We want to add a steering universal joint to our replacement range. Garages fit it between a car's column shaft and the steering gear's pinion when the old one is worn, and they replace it whole, so nobody will ever service it. Reckon on 30,000 a year at a middle price: buyers compare, but nobody forgives a steering part that fails. It sits low in the engine bay, in road water, salt and grit, from winter cold to about 90 °C.

It has to turn right round with the shafts up to 35 degrees apart in any direction. A second joint in the car evens out the speed. Everyday steering is up to 25 N m, to and fro for life, and it must take 200 N m either way without permanent set. Drivers mustn't feel stickiness or slack: at most 0.3 degrees between its two ends under 3 N m each way. Keep it under 500 g, under 110 mm long laid straight, and inside a 55 mm circle around either shaft, bolts apart.

The car fixes the connections. The column shaft is a 3/4 inch double-D, 19.05 mm round and 13.97 across the flats. The pinion's drawing asks for a socket 14.05 x 16 mm across flats, within a 19.1 mm circle. On each side the pivot must run square to the 14 mm flats, to stay in phase with the second joint. Each shaft is held by the car's own M8 x 1.25 flange bolt, parallel to that pivot and tightened to 30 N m, which passes through a notch in the shaft. The bolts sit 39.5 mm from the joint's centre, 10 mm off the pinion's axis and 11 mm off the column shaft's. Both shafts end 12 mm past their bolt, toward the centre.

# The design

**What 200 N m means at 35 degrees**

The worst case is full torque at full bend. The torque on the cross rises to 200 / cos 35° = 244 N m. Everyday steering gives 25 / cos 35° = 31 N m, reversing for life. The speed ratio swings between 0.82 and 1.22 twice a turn, which the second joint cancels if the flats are cut true to the pivots. A constant-velocity ball joint would remove the swing, but the car doesn't need it and the grooves cost more to grind. I take two forks on a four-armed cross.

**Needles or plain bushes**

Everyday torque loads each arm with about 31 / 0.031 = 1000 N, for loads 31 mm apart. In plain bushes, with friction of 0.1 on a 5.1 mm radius, each pivot would drag by about 2 x 1000 x 0.1 x 0.0051 = 1 N m. A driver would feel that as stickiness, so the arms run on needles.

At the rating each bearing carries 244 / 0.031 = 7.9 kN. I use 24 bought needles of 1.5 x 6.8 mm without a cage, in a 13.2 mm race. Their ends are eased by 0.3 mm, which leaves 6.2 mm straight. The static rating to ISO 76 is 44 x (1 - 1.5/11.7) x 24 x 6.2 x 1.5 = 8.6 kN. The next shorter needle, 5.8 mm, gives 7.2 kN and fails. Needles of 2 mm fail too: only 17 fit, for 7.6 kN, and they would thin the trunnion.

That leaves a trunnion of 10.165 mm with 0.035 mm of play before the cup is pressed in. Its highest nominal bending stress lies just inside the R3 root fillet: 7.9 kN x 6.4 mm / 112 mm³ = 450 MPa. The cross is 16MnCr5, forged, turned, case hardened to 60 HRC and ground. Forging gives the four arms and their blended body in one piece; turning it all from bar would waste most of the steel.

**Closing the bearings for life**

Each bearing is a closed cup, deep drawn from 1 mm 16MnCr5 strip. At 120,000 a year a press line suits it better than turning. The outside is ground to 15.04 h6 for a 15 H7 ear, so interference runs from 0.011 to 0.040 mm. The mouth is ironed to 0.47 mm and kept soft, so that it can be curled over a nitrile seal. A 0.4 mm spring steel washer keeps the needles off the rubber. Each cup is then a greased, closed unit before it meets the cross.

Circlips would hold the cups, but a 1 mm ring and the shoulder outside it would push each ear out by more than a millimetre, and end play would depend on graded rings. Instead the cup sits 1 mm below the ear's land and four punched stakes drive ear metal over its rounded edge. Nobody needs to take it apart again. Staking also holds the cup wherever it ends up, so I can remove end play: the ears are sprung 0.1 mm apart while both cup floors touch the cross, then released. The floors are crowned, so they bear only at the middle, where rubbing has little leverage.

**Forks that pass each other**

The ears' inner faces are 27 mm apart. The other fork is 26 mm deep at its ear roots, so it passes between them with 0.5 mm a side. Each ear is 7.5 mm thick under its land, with an 11 mm eye radius. The cup's straight wall sits in 5.2 mm of it on the loaded sides, at 7900 / (15 x 5.2) = 101 MPa. The middle of that seat is 0.6 mm from the middle of the needles, so the load hardly tips the cup.

The cross is 37.9 mm over its ends and has to enter a 27 mm gap. One trunnion goes deep into an empty ear bore and the opposite one swings in through a scoop, 2 mm deep, inside the other ear's tip.

I considered folding the yokes from plate. In 5 mm plate an M8 thread has only four turns, so I'd need a welded nut, and the flatted sockets would have to be formed as well. A forging gives thick lugs and ears in one piece, and 30,000 a year pays for dies. The steel is 42CrMo4 at 32 HRC, strong but still soft enough to stake. The dies part in the plane of the fork, with 6 degrees of draft. The gap, lands, cup bores and hub are then machined, with both cup bores reamed in line.

**Gripping the two shafts**

Each hub has a 22 mm counterbore to lead the shaft in, then a broached bore. The column side is 19.1 x 14.05 mm; the pinion side has two more flats, 16 mm apart. The throat lies 27 mm from the centre, so a shaft ending at 27.5 mm stays inside the hub and fills the bore.

A 2.5 mm slit splits the lug side. One lug has an 8.4 mm hole and a flat 18 mm seat for the bolt's flange; the other is tapped for about 12 mm, partly open to the bore where the notch passes. The bolt pulls with about 30 / (0.2 x 0.008) = 19 kN. The column shaft has only 0.08 mm of play across its flats, so the slit stays more than 2 mm open and never goes solid. The flats carry the torque, the clamp takes out the play, and the bolt in its notch keeps the shaft in even if the clamp slackens.

**Order of assembly**

1. Grease each cup, load its needles, add washer and seal, and curl the rim.
2. Thread the bare cross into the far yoke, press in two cups, stake them and release the ears.
3. Thread the near yoke over the free arms and do the same.
4. Check swing and slack, and gauge the sockets and threads.

After staking, the yokes, cross and cups are painted black with the sockets and threads masked.

**Check against the brief**

- *35 degrees in every direction:* met; the yokes meet at about 46 degrees.
- *200 N m without set:* missed, read strictly. I estimate that small volumes yield at the edges of the cup bores and in the hubs, leaving about 0.01 degrees. The needles' margin is thin at 8.6 against 7.9 kN, and the ears twist and crowd the load toward the needles' outer ends. Both need a torque test. If it dents the races, the needles, cups and cross arms must be made longer, and the ears thicker outward to suit. Before release, either the buyer accepts the 0.01 degrees of set or the ears must be widened round the cup bores and the hubs thickened until the torque test shows none. Swing, size and weight must then be checked again. The model doesn't have the wider ears or thicker hubs yet.
- *25 N m for life:* to be tested. I estimate about 60 MPa nominal at the ear roots.
- *Slack of 0.3 degrees:* to be tested. The loosest cup leaves about 0.025 mm of play, and 2 x 0.025 / 15.5 is 0.185 degrees; with elastic give I expect 0.23 with the shafts in line. At 35 degrees the play counts for up to 1 / cos 35° = 1.22 times as much, which brings the slack close to 0.3. If joints measure more, cups must be matched to their ear bores, so that the needles can be gauged for less play without binding.
- *No stickiness:* to be tested with grease and seals.
- *Under 500 g:* met, 435 g.
- *Under 110 mm long:* met, 96 mm.
- *55 mm circle:* met, about 48 mm.
- *Shafts, bolts and phase:* met. At 200 N m each shaft may still shift slightly in its clamp. That would count as set if it stayed, so the torque test must include both clamped shafts, and the hubs' grip must be reworked if one doesn't come back.
- *Water, salt, grit and heat:* to be tested.
- *Middle price:* not costed. The two yokes need separate forging dies, and the cross is chucked four times for turning. The cup's race is left unground, which saves money but relies on needles gauged to each cup.

design.py (build123d, millimetres) builds the pieces and their assembly, and ends with product, the parts list, where each made piece names the folder of its shop programs. Its other words: bodies: what moves as one, the first standing still; joins: how the copies of a body hold; joints: a tree, each at 0 in the pose drawn; after: joints that move first; holds_by: the pair that keeps a setting, or hand, or load; stops: copies that meet at the end of a range; order: each copy with the way it comes from, and how far; show: about six seconds of the product at work; stands: false if it is held, hung or bolted down; set: formed after fitting; part_of: the larger machine; yearly: how many are made in a year; spec: the ratings, loads, sizes and flows of such a product; aside: pushed off its place meanwhile.

FILE: design.py
"""Steering universal joint: two forged clamp yokes on a cross with four sealed, staked needle bearings."""
from collections import namedtuple
from functools import cache
from math import asin, atan, cos, degrees, radians, sin, sqrt, tan

from build123d import *


BEND = 35
TORQUE, WHEEL_R = 200_000, 200  # rating in N mm, and the steering wheel's radius

# Bearing cups; places along an arm count from the centre of the cross.
CUP_D, CUP_END, CUP_MOUTH, CUP_CORNER = 15, 20, 8.5, 1.3
FLOOR_D, FLOOR_RAMP, FLOOR_SINK, FLOOR_DISH = 10, 0.4, 0.3, 0.1  # coined into the cup's end
CUP_PRESS = 0.04  # the largest interference of the h6 cup in the H7 ear bore
CUP_SHEET, CUP_BORE = 1, 13.2
RACE_START, RACE_END = 12, CUP_END - CUP_SHEET  # the needles keep 0.2 of end play
RIM_BORE, CURL_R, CURL_D = 14.1, 0.7, 12.2  # the soft rim, ironed to half the wall and curled over the seal
RIM_T = (CUP_D + CUP_PRESS - RIM_BORE) / 2
NEEDLE_D, NEEDLE_L, NEEDLE_R = 1.5, 6.8, 0.3  # DIN 5402-3 rollers with eased ends
NEEDLES = 24  # a full ring without a cage
NEEDLE_PLAY = 0.035  # in the loose cup, set by the needles' gauge; the press fit takes up 0.01 to 0.03 of it
WASHER_D, WASHER_BORE, WASHER_T = 14, 10.6, 0.4  # lies on the rim's step and keeps the needles off the seal

# Seals, one inside each cup's mouth
SEAL_TOP, SEAL_BORE = RACE_START - WASHER_T, 12.6
SEAL_GRIP, SEAL_FIT, SEAL_SQUEEZE = 0.15, 0.1, 0.4  # on the trunnion, in the rim and under the curl
LIP_L, LIP_T, LIP_LEAN, LIP_ROOT = 1.3, 0.85, 40, 0.15

# Cross
ARM_D, BODY_D, BODY_T, BODY_BLEND = 12.5, 16.5, 13.5, 2
ARM_END, ARM_NOSE = 22, 5  # end of an arm as forged
EAR_SPREAD = 0.1  # each pair of ears is sprung apart while its cups are staked, and then presses them on the cross
TRUNNION_D = CUP_BORE - 2 * NEEDLE_D - NEEDLE_PLAY
TRUNNION_END = RACE_END - FLOOR_DISH + EAR_SPREAD / 2  # it bears on the middle of the cup's floor: no end play
TRUNNION_CHAMFER = 0.25  # lies beyond the needles' straight length
TRUNNION_ROOT, TRUNNION_FILLET, FILLET_SWEEP = 10, 3, 65  # the journal runs into the arm without a step

# Yoke forgings: X is the axis of the cups, the hub lies toward -Y and its lugs toward +Z; the dies part at Z = 0.
DRAFT, BLEND = 6, 5
HUB_CROWN, FORK_CROWN = 22, 18  # the flanks are round only over the parting, then straight at the draft
HUB_END, HUB_CORNER = -48, 3
HUB_STOCK, HUB_FORGED = 3, 27.5  # facing stock and length as forged
FORK_HALF, FORK_CORNER = 22, 2
FORK_BACK = -41  # the fork starts inside the hub
SHOULDER_Y, SHOULDER_R, SHOULDER_ANGLE = -24.5, 25, 35
ROOT_HALF, STEP_Y, STEP_L = 13, -12, 3
EAR_R, EAR_TAPER = 11, 2
SEAM_W, SEAM_DRAFT = 5, 3  # the band along the parting, where the flash is trimmed
CENTRE = Vector(0, 0, FORK_HALF)

# Yoke machining
GAP_HALF, RELIEF_Y = 13.5, -16
SCOOP_R, SCOOP_DEEP, SCOOP_Y = 10, 2, 4  # inside each ear's tip, where the trunnions swing in
THROAT_HALF, THROAT_Y, THROAT_R = 15.5, -27, 8.5
LAND, LAND_D, LEAD_IN = 21, 25, 0.3
STAKES, STAKE_ANGLE = 4, 45
STAKE_W, STAKE_L, STAKE_DEEP, STAKE_REACH = 2, 1.2, 0.6, 0.7
MOUTH_D, MOUTH_DEEP, MOUTH_CORNER, CHAMFER = 22, 3.5, 1, 0.5
BORE_D, BORE_FLATS = 19.1, 14.05  # slides on a 3/4 inch double-D steering shaft, 19.05 x 13.97
SLIT = 2.5
BOLT_Y, BOLT_D, BOLT_MOUTH = -39.5, 8, 9  # M8 x 1.25 for the vehicle's pinch bolt, which also locks in a notch of the shaft
BOLT_CLEAR, BOLT_SEAT_D = 8.4, 18  # ISO 273 fine clearance and a seat for an ISO 15071 flange head

Hub = namedtuple("Hub", "half low top bolt_z bolt_seat bore_high")
NEAR = Hub(half=15, low=13.5, top=19, bolt_z=10, bolt_seat=13, bore_high=16)
FAR = Hub(half=15.5, low=15, top=19.5, bolt_z=11, bolt_seat=13.5, bore_high=20)


def forged_fork():
    """Shoulders and ears as one block: the drafted plan, trimmed to the ears' side view."""
    with BuildPart() as fork:
        with BuildSketch() as plan:
            neck = FORK_HALF - (SHOULDER_Y - HUB_END) * tan(radians(SHOULDER_ANGLE))
            Polygon((0, HUB_END), (neck, HUB_END), (FORK_HALF, SHOULDER_Y), (FORK_HALF, 2 * EAR_R), (0, 2 * EAR_R), align=None)
            mirror(about=Plane.YZ)
            fillet(plan.vertices().group_by(Axis.Y)[1], SHOULDER_R)
        extrude(amount=ROOT_HALF + 1)
        draft(fork.faces().filter_by(Plane.XY, reverse=True), Plane.XY, DRAFT)
        mirror(about=Plane.XY)
        fillet(fork.edges().filter_by_position(Axis.Z, -1, 1).filter_by(Axis.X, reverse=True), FORK_CROWN)
        with BuildSketch(Plane.YZ) as side:
            eye = Vector(0, EAR_R).rotate(Axis.Z, -EAR_TAPER)
            step = (STEP_Y, eye.Y + (eye.X - STEP_Y) * tan(radians(EAR_TAPER)))
            Polygon((FORK_BACK, 0), (0, 0), eye, step, (STEP_Y - STEP_L, ROOT_HALF), (FORK_BACK, ROOT_HALF), align=None)
            mirror(about=Plane.XZ)
            Circle(EAR_R)
            fillet(side.vertices().filter_by_position(Axis.X, SHOULDER_Y, STEP_Y), BLEND)
        extrude(amount=FORK_HALF + 1, both=True, mode=Mode.INTERSECT)
        fillet(fork.edges(Select.NEW).filter_by_position(Axis.Y, FORK_BACK + 1, 2 * EAR_R), FORK_CORNER)
    return fork.part


@cache
def forged_yoke(hub):
    """The hub, higher on the side of its clamp lugs, blended into the fork, and the seam along both flanks."""
    with BuildPart() as forging:
        with BuildSketch() as plan, Locations((0, HUB_END - HUB_STOCK)):
            Rectangle(2 * hub.half, HUB_FORGED, align=(Align.CENTER, Align.MIN))
        extrude(amount=hub.low, taper=DRAFT)
        mirror(about=Plane.XY)
        extrude(plan.sketch, hub.top, taper=DRAFT)
        fillet(forging.edges().filter_by_position(Axis.Z, -1, 1), HUB_CROWN)
        crown_edges = forging.edges().filter_by(Plane.XY).filter_by_position(Axis.Z, -hub.low / 2, hub.low / 2)
        fillet([edge for edge in forging.edges() if edge not in crown_edges], HUB_CORNER)
        add(forged_fork())
        fillet(forging.edges(Select.NEW), BLEND)
        with BuildSketch() as seam:
            neck = SHOULDER_Y - (FORK_HALF - hub.half) / tan(radians(SHOULDER_ANGLE))
            Polygon((0, HUB_END - 1), (hub.half, HUB_END - 1), (hub.half, neck), (FORK_HALF, SHOULDER_Y), (FORK_HALF, 0), (0, 0), align=None)
            mirror(about=Plane.YZ)
            fillet(seam.vertices().group_by(Axis.Y)[2], SHOULDER_R)
            fillet(seam.vertices().group_by(Axis.Y)[1], BLEND)
        extrude(amount=SEAM_W / 2, both=True, taper=SEAM_DRAFT)
    return forging.part


def gap_outline():
    """The milled inside of the fork, from one ear's tip round the throat to the other's."""
    wall = [(GAP_HALF, 2 * EAR_R), (GAP_HALF, STEP_Y), (THROAT_HALF, RELIEF_Y), (THROAT_HALF, THROAT_Y)]
    with BuildLine(mode=Mode.PRIVATE) as outline:
        FilletPolyline(*[(-x, y) for x, y in wall], *reversed(wall), radius=THROAT_R)
    return outline.wire()


def bore_profile(hub):
    with BuildSketch(mode=Mode.PRIVATE) as bore:
        Circle(BORE_D / 2)
        Rectangle(BORE_FLATS, hub.bore_high, mode=Mode.INTERSECT)
    return bore.sketch


def machined_yoke(hub):
    end, gap = Plane.XZ.offset(-HUB_END), gap_outline()
    with BuildPart() as yoke:
        add(forged_yoke(hub))
        split(bisect_by=end, keep=Keep.BOTTOM)
        # Gap between the ears
        with BuildSketch():
            with BuildLine():
                add(gap)
                Line(gap @ 1, gap @ 0)
            make_face()
        extrude(amount=hub.top + 1, both=True, mode=Mode.SUBTRACT)
        with BuildSketch(Plane.XZ.offset(-SCOOP_Y)):
            SlotOverall(2 * (GAP_HALF + SCOOP_DEEP), 2 * SCOOP_R)
        extrude(amount=-EAR_R, mode=Mode.SUBTRACT)
        # Counterbore and flatted bore
        with Locations(end):
            Hole(MOUTH_D / 2, MOUTH_DEEP)
        mouth, *_, floor = yoke.edges(Select.LAST).sort_by(Axis.Y)
        chamfer(mouth, CHAMFER)
        fillet(floor, MOUTH_CORNER)
        with BuildSketch(end):
            add(bore_profile(hub))
        extrude(amount=HUB_END, mode=Mode.SUBTRACT)
        # Lands and cup bores
        with Locations(Plane.YZ.offset(FORK_HALF), Plane.ZY.offset(FORK_HALF)):
            CounterBoreHole(CUP_D / 2, LAND_D / 2, FORK_HALF - LAND, FORK_HALF)
        with Locations(Plane.YZ.offset(LAND), Plane.ZY.offset(LAND)):
            CounterSinkHole(CUP_D / 2, CUP_D / 2 + LEAD_IN, LAND, 90)
        # Clamp: seat and clearance in one lug, thread in the other, the slit between them
        with Locations((0, BOLT_Y, hub.bolt_z)):
            with Locations(Plane.YZ.offset(FORK_HALF)):
                CounterBoreHole(BOLT_CLEAR / 2, BOLT_SEAT_D / 2, FORK_HALF - hub.bolt_seat, FORK_HALF)
            with Locations(Plane.ZY.offset(lug_face(hub))):
                CounterSinkHole(BOLT_D / 2, BOLT_MOUTH / 2, lug_face(hub), 90)
        with Locations((0, HUB_END / 2, hub.top)):
            Box(SLIT, -HUB_END, 2 * hub.top, mode=Mode.SUBTRACT)
    return yoke.part


def lug_face(hub):
    """Half the hub's width at the bolt."""
    return hub.half - hub.bolt_z * tan(radians(DRAFT))


def staked_yoke(hub):
    """Each stake is a dent in the land, whose metal lies as a tab on the cup's round corner."""
    r, top = CUP_D / 2, LAND - STAKE_DEEP
    root = CUP_END - CUP_CORNER * (2 - sqrt(2))
    with BuildPart() as tab:
        with BuildSketch(Plane.XZ):
            Polygon((r, root), (r, top), (r - STAKE_REACH, top), (r - STAKE_REACH, root + STAKE_REACH), align=None)
        extrude(amount=STAKE_W / 2, both=True)
    with BuildPart() as yoke:
        add(machined_yoke(hub))
        with Locations(Plane.YZ, Plane.ZY), PolarLocations(0, STAKES, STAKE_ANGLE):
            with Locations((r, 0, LAND)):
                Box(2 * STAKE_L, STAKE_W, 2 * STAKE_DEEP, mode=Mode.SUBTRACT)
            add(tab.part)
    return yoke.part


def make_near_yoke():
    return staked_yoke(NEAR)


def make_far_yoke():
    return staked_yoke(FAR)


def forged_cross():
    with BuildPart() as arm:
        with BuildSketch(Plane.YZ):
            Circle(ARM_D / 2)
        extrude(amount=ARM_END)
        fillet(arm.edges().sort_by(Axis.X)[-1], ARM_NOSE)
    with BuildPart() as forging:
        with BuildSketch(Plane.XZ.rotated((0, 0, 45))) as body:
            Circle(BODY_D / 2)
            Rectangle(BODY_D, BODY_T, align=(Align.MIN, Align.CENTER), mode=Mode.INTERSECT)
            fillet(body.vertices().group_by(Axis.X)[1], BODY_BLEND)
        revolve()
        with PolarLocations(0, 4):
            add(arm.part)
        fillet(forging.edges(Select.NEW), BODY_BLEND)
    return forging.part


def trunnion_outline(stock=0):
    """From the middle of the end over chamfer and journal into the root fillet, which runs out of the arm."""
    r, end, edge = TRUNNION_D / 2 + stock, TRUNNION_END + stock, TRUNNION_CHAMFER + 2 * stock
    with BuildLine(mode=Mode.PRIVATE) as outline:
        journal = Polyline((end, 0), (end, r - edge), (end - edge, r), (TRUNNION_ROOT, r))
        JernArc(journal @ 1, (-1, 0), TRUNNION_FILLET - stock, -FILLET_SWEEP)
    return outline.wire()


def make_cross():
    outline = trunnion_outline()
    with BuildPart() as turned_off:
        with BuildSketch():
            with BuildLine():
                add(outline)
                Polyline(outline @ 1, (ARM_END + 1, (outline @ 1).Y), (ARM_END + 1, 0), outline @ 0)
            make_face()
        revolve(axis=Axis.X)
    with BuildPart() as cross:
        add(forged_cross())
        with PolarLocations(0, 4):
            add(turned_off.part, mode=Mode.SUBTRACT)
    return cross.part


def cup_outside(r, down_to):
    """Sunk floor, raised ring and wall."""
    with BuildLine(mode=Mode.PRIVATE) as face:
        floor = TangentArc((0, CUP_END - FLOOR_SINK - FLOOR_DISH), (FLOOR_D / 2 - FLOOR_RAMP, CUP_END - FLOOR_SINK), tangent=(1, 0))
        ramp = Line(floor @ 1, (FLOOR_D / 2, CUP_END))
        FilletPolyline(ramp @ 1, (r, CUP_END), (r, down_to), radius=CUP_CORNER)
    return face.wire()


def cup_inside(down_to):
    """Crowned floor, race and the step to the thin rim."""
    with BuildLine(mode=Mode.PRIVATE) as face:
        floor = TangentArc((0, RACE_END - FLOOR_DISH), (FLOOR_D / 2, RACE_END), tangent=(1, 0))
        race = FilletPolyline(floor @ 1, (CUP_BORE / 2, RACE_END), (CUP_BORE / 2, RACE_START), radius=CUP_CORNER - CUP_SHEET)
        Polyline(race @ 1, (RIM_BORE / 2, RACE_START), (RIM_BORE / 2, down_to))
    return face.wire()


def make_cup():
    bend = CUP_MOUTH + RIM_T + CURL_R
    outside, inside = cup_outside(RIM_BORE / 2 + RIM_T, bend), cup_inside(bend)
    with BuildPart() as cup:
        with BuildSketch(Plane.XZ):
            with BuildLine():
                for face, z in (outside, CUP_MOUTH), (inside, CUP_MOUTH + RIM_T):
                    add(face)
                    curl = JernArc(face @ 1, (0, -1), bend - z, -90)
                    Line(curl @ 1, (CURL_D / 2, z))
                Line(outside @ 0, inside @ 0)
                Line((CURL_D / 2, CUP_MOUTH), (CURL_D / 2, CUP_MOUTH + RIM_T))
            make_face()
        revolve()
    return cup.part


def make_needle():
    with BuildPart() as needle:
        Cylinder(NEEDLE_D / 2, NEEDLE_L)
        fillet(needle.edges().filter_by(GeomType.CIRCLE), NEEDLE_R)
    return needle.part


def make_washer():
    with BuildPart() as washer:
        Cylinder(WASHER_D / 2, WASHER_T, align=(Align.CENTER, Align.CENTER, Align.MIN))
        Hole(WASHER_BORE / 2)
    return washer.part


def make_seal():
    """As moulded: the curl clamps its ring; its lip leans out against water and ends in a cone that leads the trunnion in."""
    outer, inner, low = RIM_BORE / 2 + SEAL_FIT, SEAL_BORE / 2, CUP_MOUTH + RIM_T - SEAL_SQUEEZE
    r, z, lean = TRUNNION_D / 2 - SEAL_GRIP, SEAL_TOP - LIP_L, radians(LIP_LEAN)
    tip_r, tip_z = r + LIP_T * cos(lean), z - LIP_T * sin(lean)
    with BuildPart() as seal:
        with BuildSketch(Plane.XZ) as ring:
            Polygon((outer, low), (outer, SEAL_TOP), (r + LIP_L * tan(lean), SEAL_TOP), (r, z), (tip_r, tip_z),
                    (inner, tip_z + (inner - tip_r) / tan(lean)), (inner, low), align=None)
            fillet(ring.vertices().sort_by_distance((inner, z))[0], LIP_ROOT)
            fillet(ring.vertices().sort_by_distance((outer, low))[0], CURL_R)
        revolve()
    return seal.part


if __name__ == "__main__":
    centre = Pos(CENTRE)
    arms = [centre * Rot(0, angle, 0) for angle in (90, 270, 0, 180)]
    ring = [Pos(Z=(RACE_START + RACE_END) / 2) * place for place in PolarLocations((CUP_BORE - NEEDLE_D) / 2, NEEDLES)]
    cup, needle, washer, seal = make_cup(), make_needle(), make_washer(), make_seal()
    assembly = Compound(children=[
        centre * make_near_yoke(),  # Near yoke-1
        centre * Rot(0, 0, 180 + BEND) * Rot(0, 90, 0) * make_far_yoke(),  # Far yoke-1
        centre * Rot(90, 0, 0) * make_cross(),  # Cross-1
        *[arm * cup for arm in arms],  # Bearing cup
        *[arm * seal for arm in arms],  # Seal
        *[arm * Pos(Z=SEAL_TOP) * washer for arm in arms],  # Needle washer
        *[arm * place * needle for arm in arms for place in ring],  # Needle roller
    ])

OUTWARD = {1: Vector(1, 0, 0), 2: Vector(-1, 0, 0), 3: Vector(0, 0, 1), 4: Vector(0, 0, -1)}
ROLLERS = {n: [f"Needle roller-{(n - 1) * NEEDLES + k + 1}" for k in range(NEEDLES)] for n in OUTWARD}
# The needles roll between cup and trunnion; they are listed with their cups
BEARINGS = {n: [f"Bearing cup-{n}", f"Needle washer-{n}", f"Seal-{n}", *ROLLERS[n]] for n in OUTWARD}
BODIES = {
    "near yoke": ["Near yoke-1", *BEARINGS[1], *BEARINGS[2]],
    "cross": ["Cross-1"],
    "far yoke": ["Far yoke-1", *BEARINGS[3], *BEARINGS[4]],
}
FOLD = [-107, 106]  # off the car it folds about either arm until the yokes meet; it turns right round at up to 46
RANGES = {"pitch": FOLD, "yaw": [angle - BEND for angle in FOLD]}

# The bare cross leaves a yoke, and enters it in reverse, by sliding deep into one empty bore, tilting through the scoops,
# and drawing out aslant, then along the shaft; each of those two moves is an angle from the cups' axis and a length.
SLIDE, TILT, TILT_AT, DRAW_OUT = 5.6, 31, (18, 5), [(34, 10), (90, 30)]


def tilted(axis, at, moves, yaw=0):
    """A swing of TILT about the axis through at, then the straight moves, for a yoke that stands at yaw."""
    at, *path = (Vector(v).rotate(Axis.Z, yaw) for v in (at, axis.direction * TILT / 360, *moves))
    return {"at": CENTRE + at, "lead": 1, "path": path}


def fit_bearing(n):
    """The greased cup takes its needles, washer and seal, is curled shut, and is pressed in from outside."""
    load = [{"put": ROLLERS[n][k::2], "from": -OUTWARD[n], "travel": 12} for k in (0, 1)]
    load += [{"put": [f"{piece}-{n}"], "from": -OUTWARD[n], "travel": 6} for piece in ("Needle washer", "Seal")]
    return [{"group": f"bearing {n}", "steps": [{"put": [f"Bearing cup-{n}"]}, *load]},
            {"put": [f"@bearing {n}"], "from": OUTWARD[n], "travel": 15}]


def turned(angle):
    """Both hinges when the shafts, held at BEND to each other, have turned by angle."""
    bend, turn = radians(BEND), radians(angle)
    return {"pitch": degrees(atan(tan(bend) * sin(turn))), "yaw": degrees(asin(sin(bend) * cos(turn))) - BEND}


product = {
    "name": "Steering universal joint",
    "yearly": 30000,
    "part_of": "car steering shaft",
    "stands": False,
    "pieces": {
        # The yokes are quenched and tempered to 32 HRC between forging and cutting; that has no step of its own
        "Near yoke": {"folder": "near_yoke", "material": "alloy steel 42CrMo4", "finish": "black paint", "set": True},
        "Far yoke": {"folder": "far_yoke", "material": "alloy steel 42CrMo4", "finish": "black paint", "set": True},
        "Cross": {"folder": "cross", "material": "case-hardening steel 16MnCr5", "finish": "black paint"},
        "Bearing cup": {"folder": "bearing_cup", "material": "case-hardening steel 16MnCr5", "finish": "black paint", "set": True},
        "Seal": {"folder": "seal", "material": "rubber NBR", "finish": "black rubber"},
        "Needle washer": {"folder": "needle_washer", "material": "spring steel", "finish": "steel"},
        "Needle roller": {"bought": f"needle roller DIN 5402-3 {NEEDLE_D} x {NEEDLE_L}, 60 HRC", "material": "bearing steel 100Cr6", "finish": "steel"},
    },
    "bodies": BODIES,
    "joins": [*[["Near yoke-1" if n < 3 else "Far yoke-1", f"Bearing cup-{n}", how] for n in OUTWARD for how in ("press", "stake")],
              *[[f"Bearing cup-{n}", f"Seal-{n}", "crimp"] for n in OUTWARD]],
    # Both hinges swing freely. Off the car a hand holds the angle; on the car the two shafts do
    "joints": [
        {"name": "pitch", "type": "hinge", "on": "near yoke", "moves": "cross", "at": CENTRE, "axis": [1, 0, 0],
         "range": RANGES["pitch"], "after": {"yaw": -BEND}, "holds_by": "hand"},
        {"name": "yaw", "type": "hinge", "on": "cross", "moves": "far yoke", "at": CENTRE, "axis": [0, 0, 1],
         "range": RANGES["yaw"], "holds_by": "hand"},
    ],
    "stops": [{"joint": name, "at": end, "between": ["Far yoke-1", "Near yoke-1"]} for name, ends in RANGES.items() for end in ends],
    # Each pair of cups is staked with both floors on the cross and the ears spread by EAR_SPREAD; here that is part of pressing them in
    "order": [
        {"put": ["Far yoke-1"]},
        {"put": ["Cross-1"], "aside": {"Far yoke-1": [0, 0, SLIDE]},
         **tilted(Axis.X, (0, -TILT_AT[1], SLIDE - TILT_AT[0]), [OUTWARD[3].rotate(Axis.X, angle) * far for angle, far in DRAW_OUT], BEND)},
        *fit_bearing(3), *fit_bearing(4),
        {"put": ["Near yoke-1"], "aside": {copy: [SLIDE, 0, 0] for copy in BODIES["cross"] + BODIES["far yoke"]},
         **tilted(Axis.Z, TILT_AT, [OUTWARD[1].rotate(Axis.Z, TILT - angle) * far for angle, far in DRAW_OUT])},
        *fit_bearing(1), *fit_bearing(2),
    ],
    "show": [*[{"move": {"yaw": bend - BEND}, "seconds": seconds} for bend, seconds in ((-55, 0.8), (55, 1), (BEND, 0.4))],
             *[{"move": turned(angle), "seconds": 0.1, "steady": True} for angle in range(18, 721, 18)]],
    "spec": {
        "grams": 435,
        "mates": [["Near yoke-1", "M8"], ["Far yoke-1", "M8"]],
        "loads": [{"on": "Far yoke-1", "newtons": round(TORQUE / WHEEL_R / cos(radians(BEND))), "way": [1, 0, 0], "at": CENTRE + (0, 0, WHEEL_R)}],
    },
}
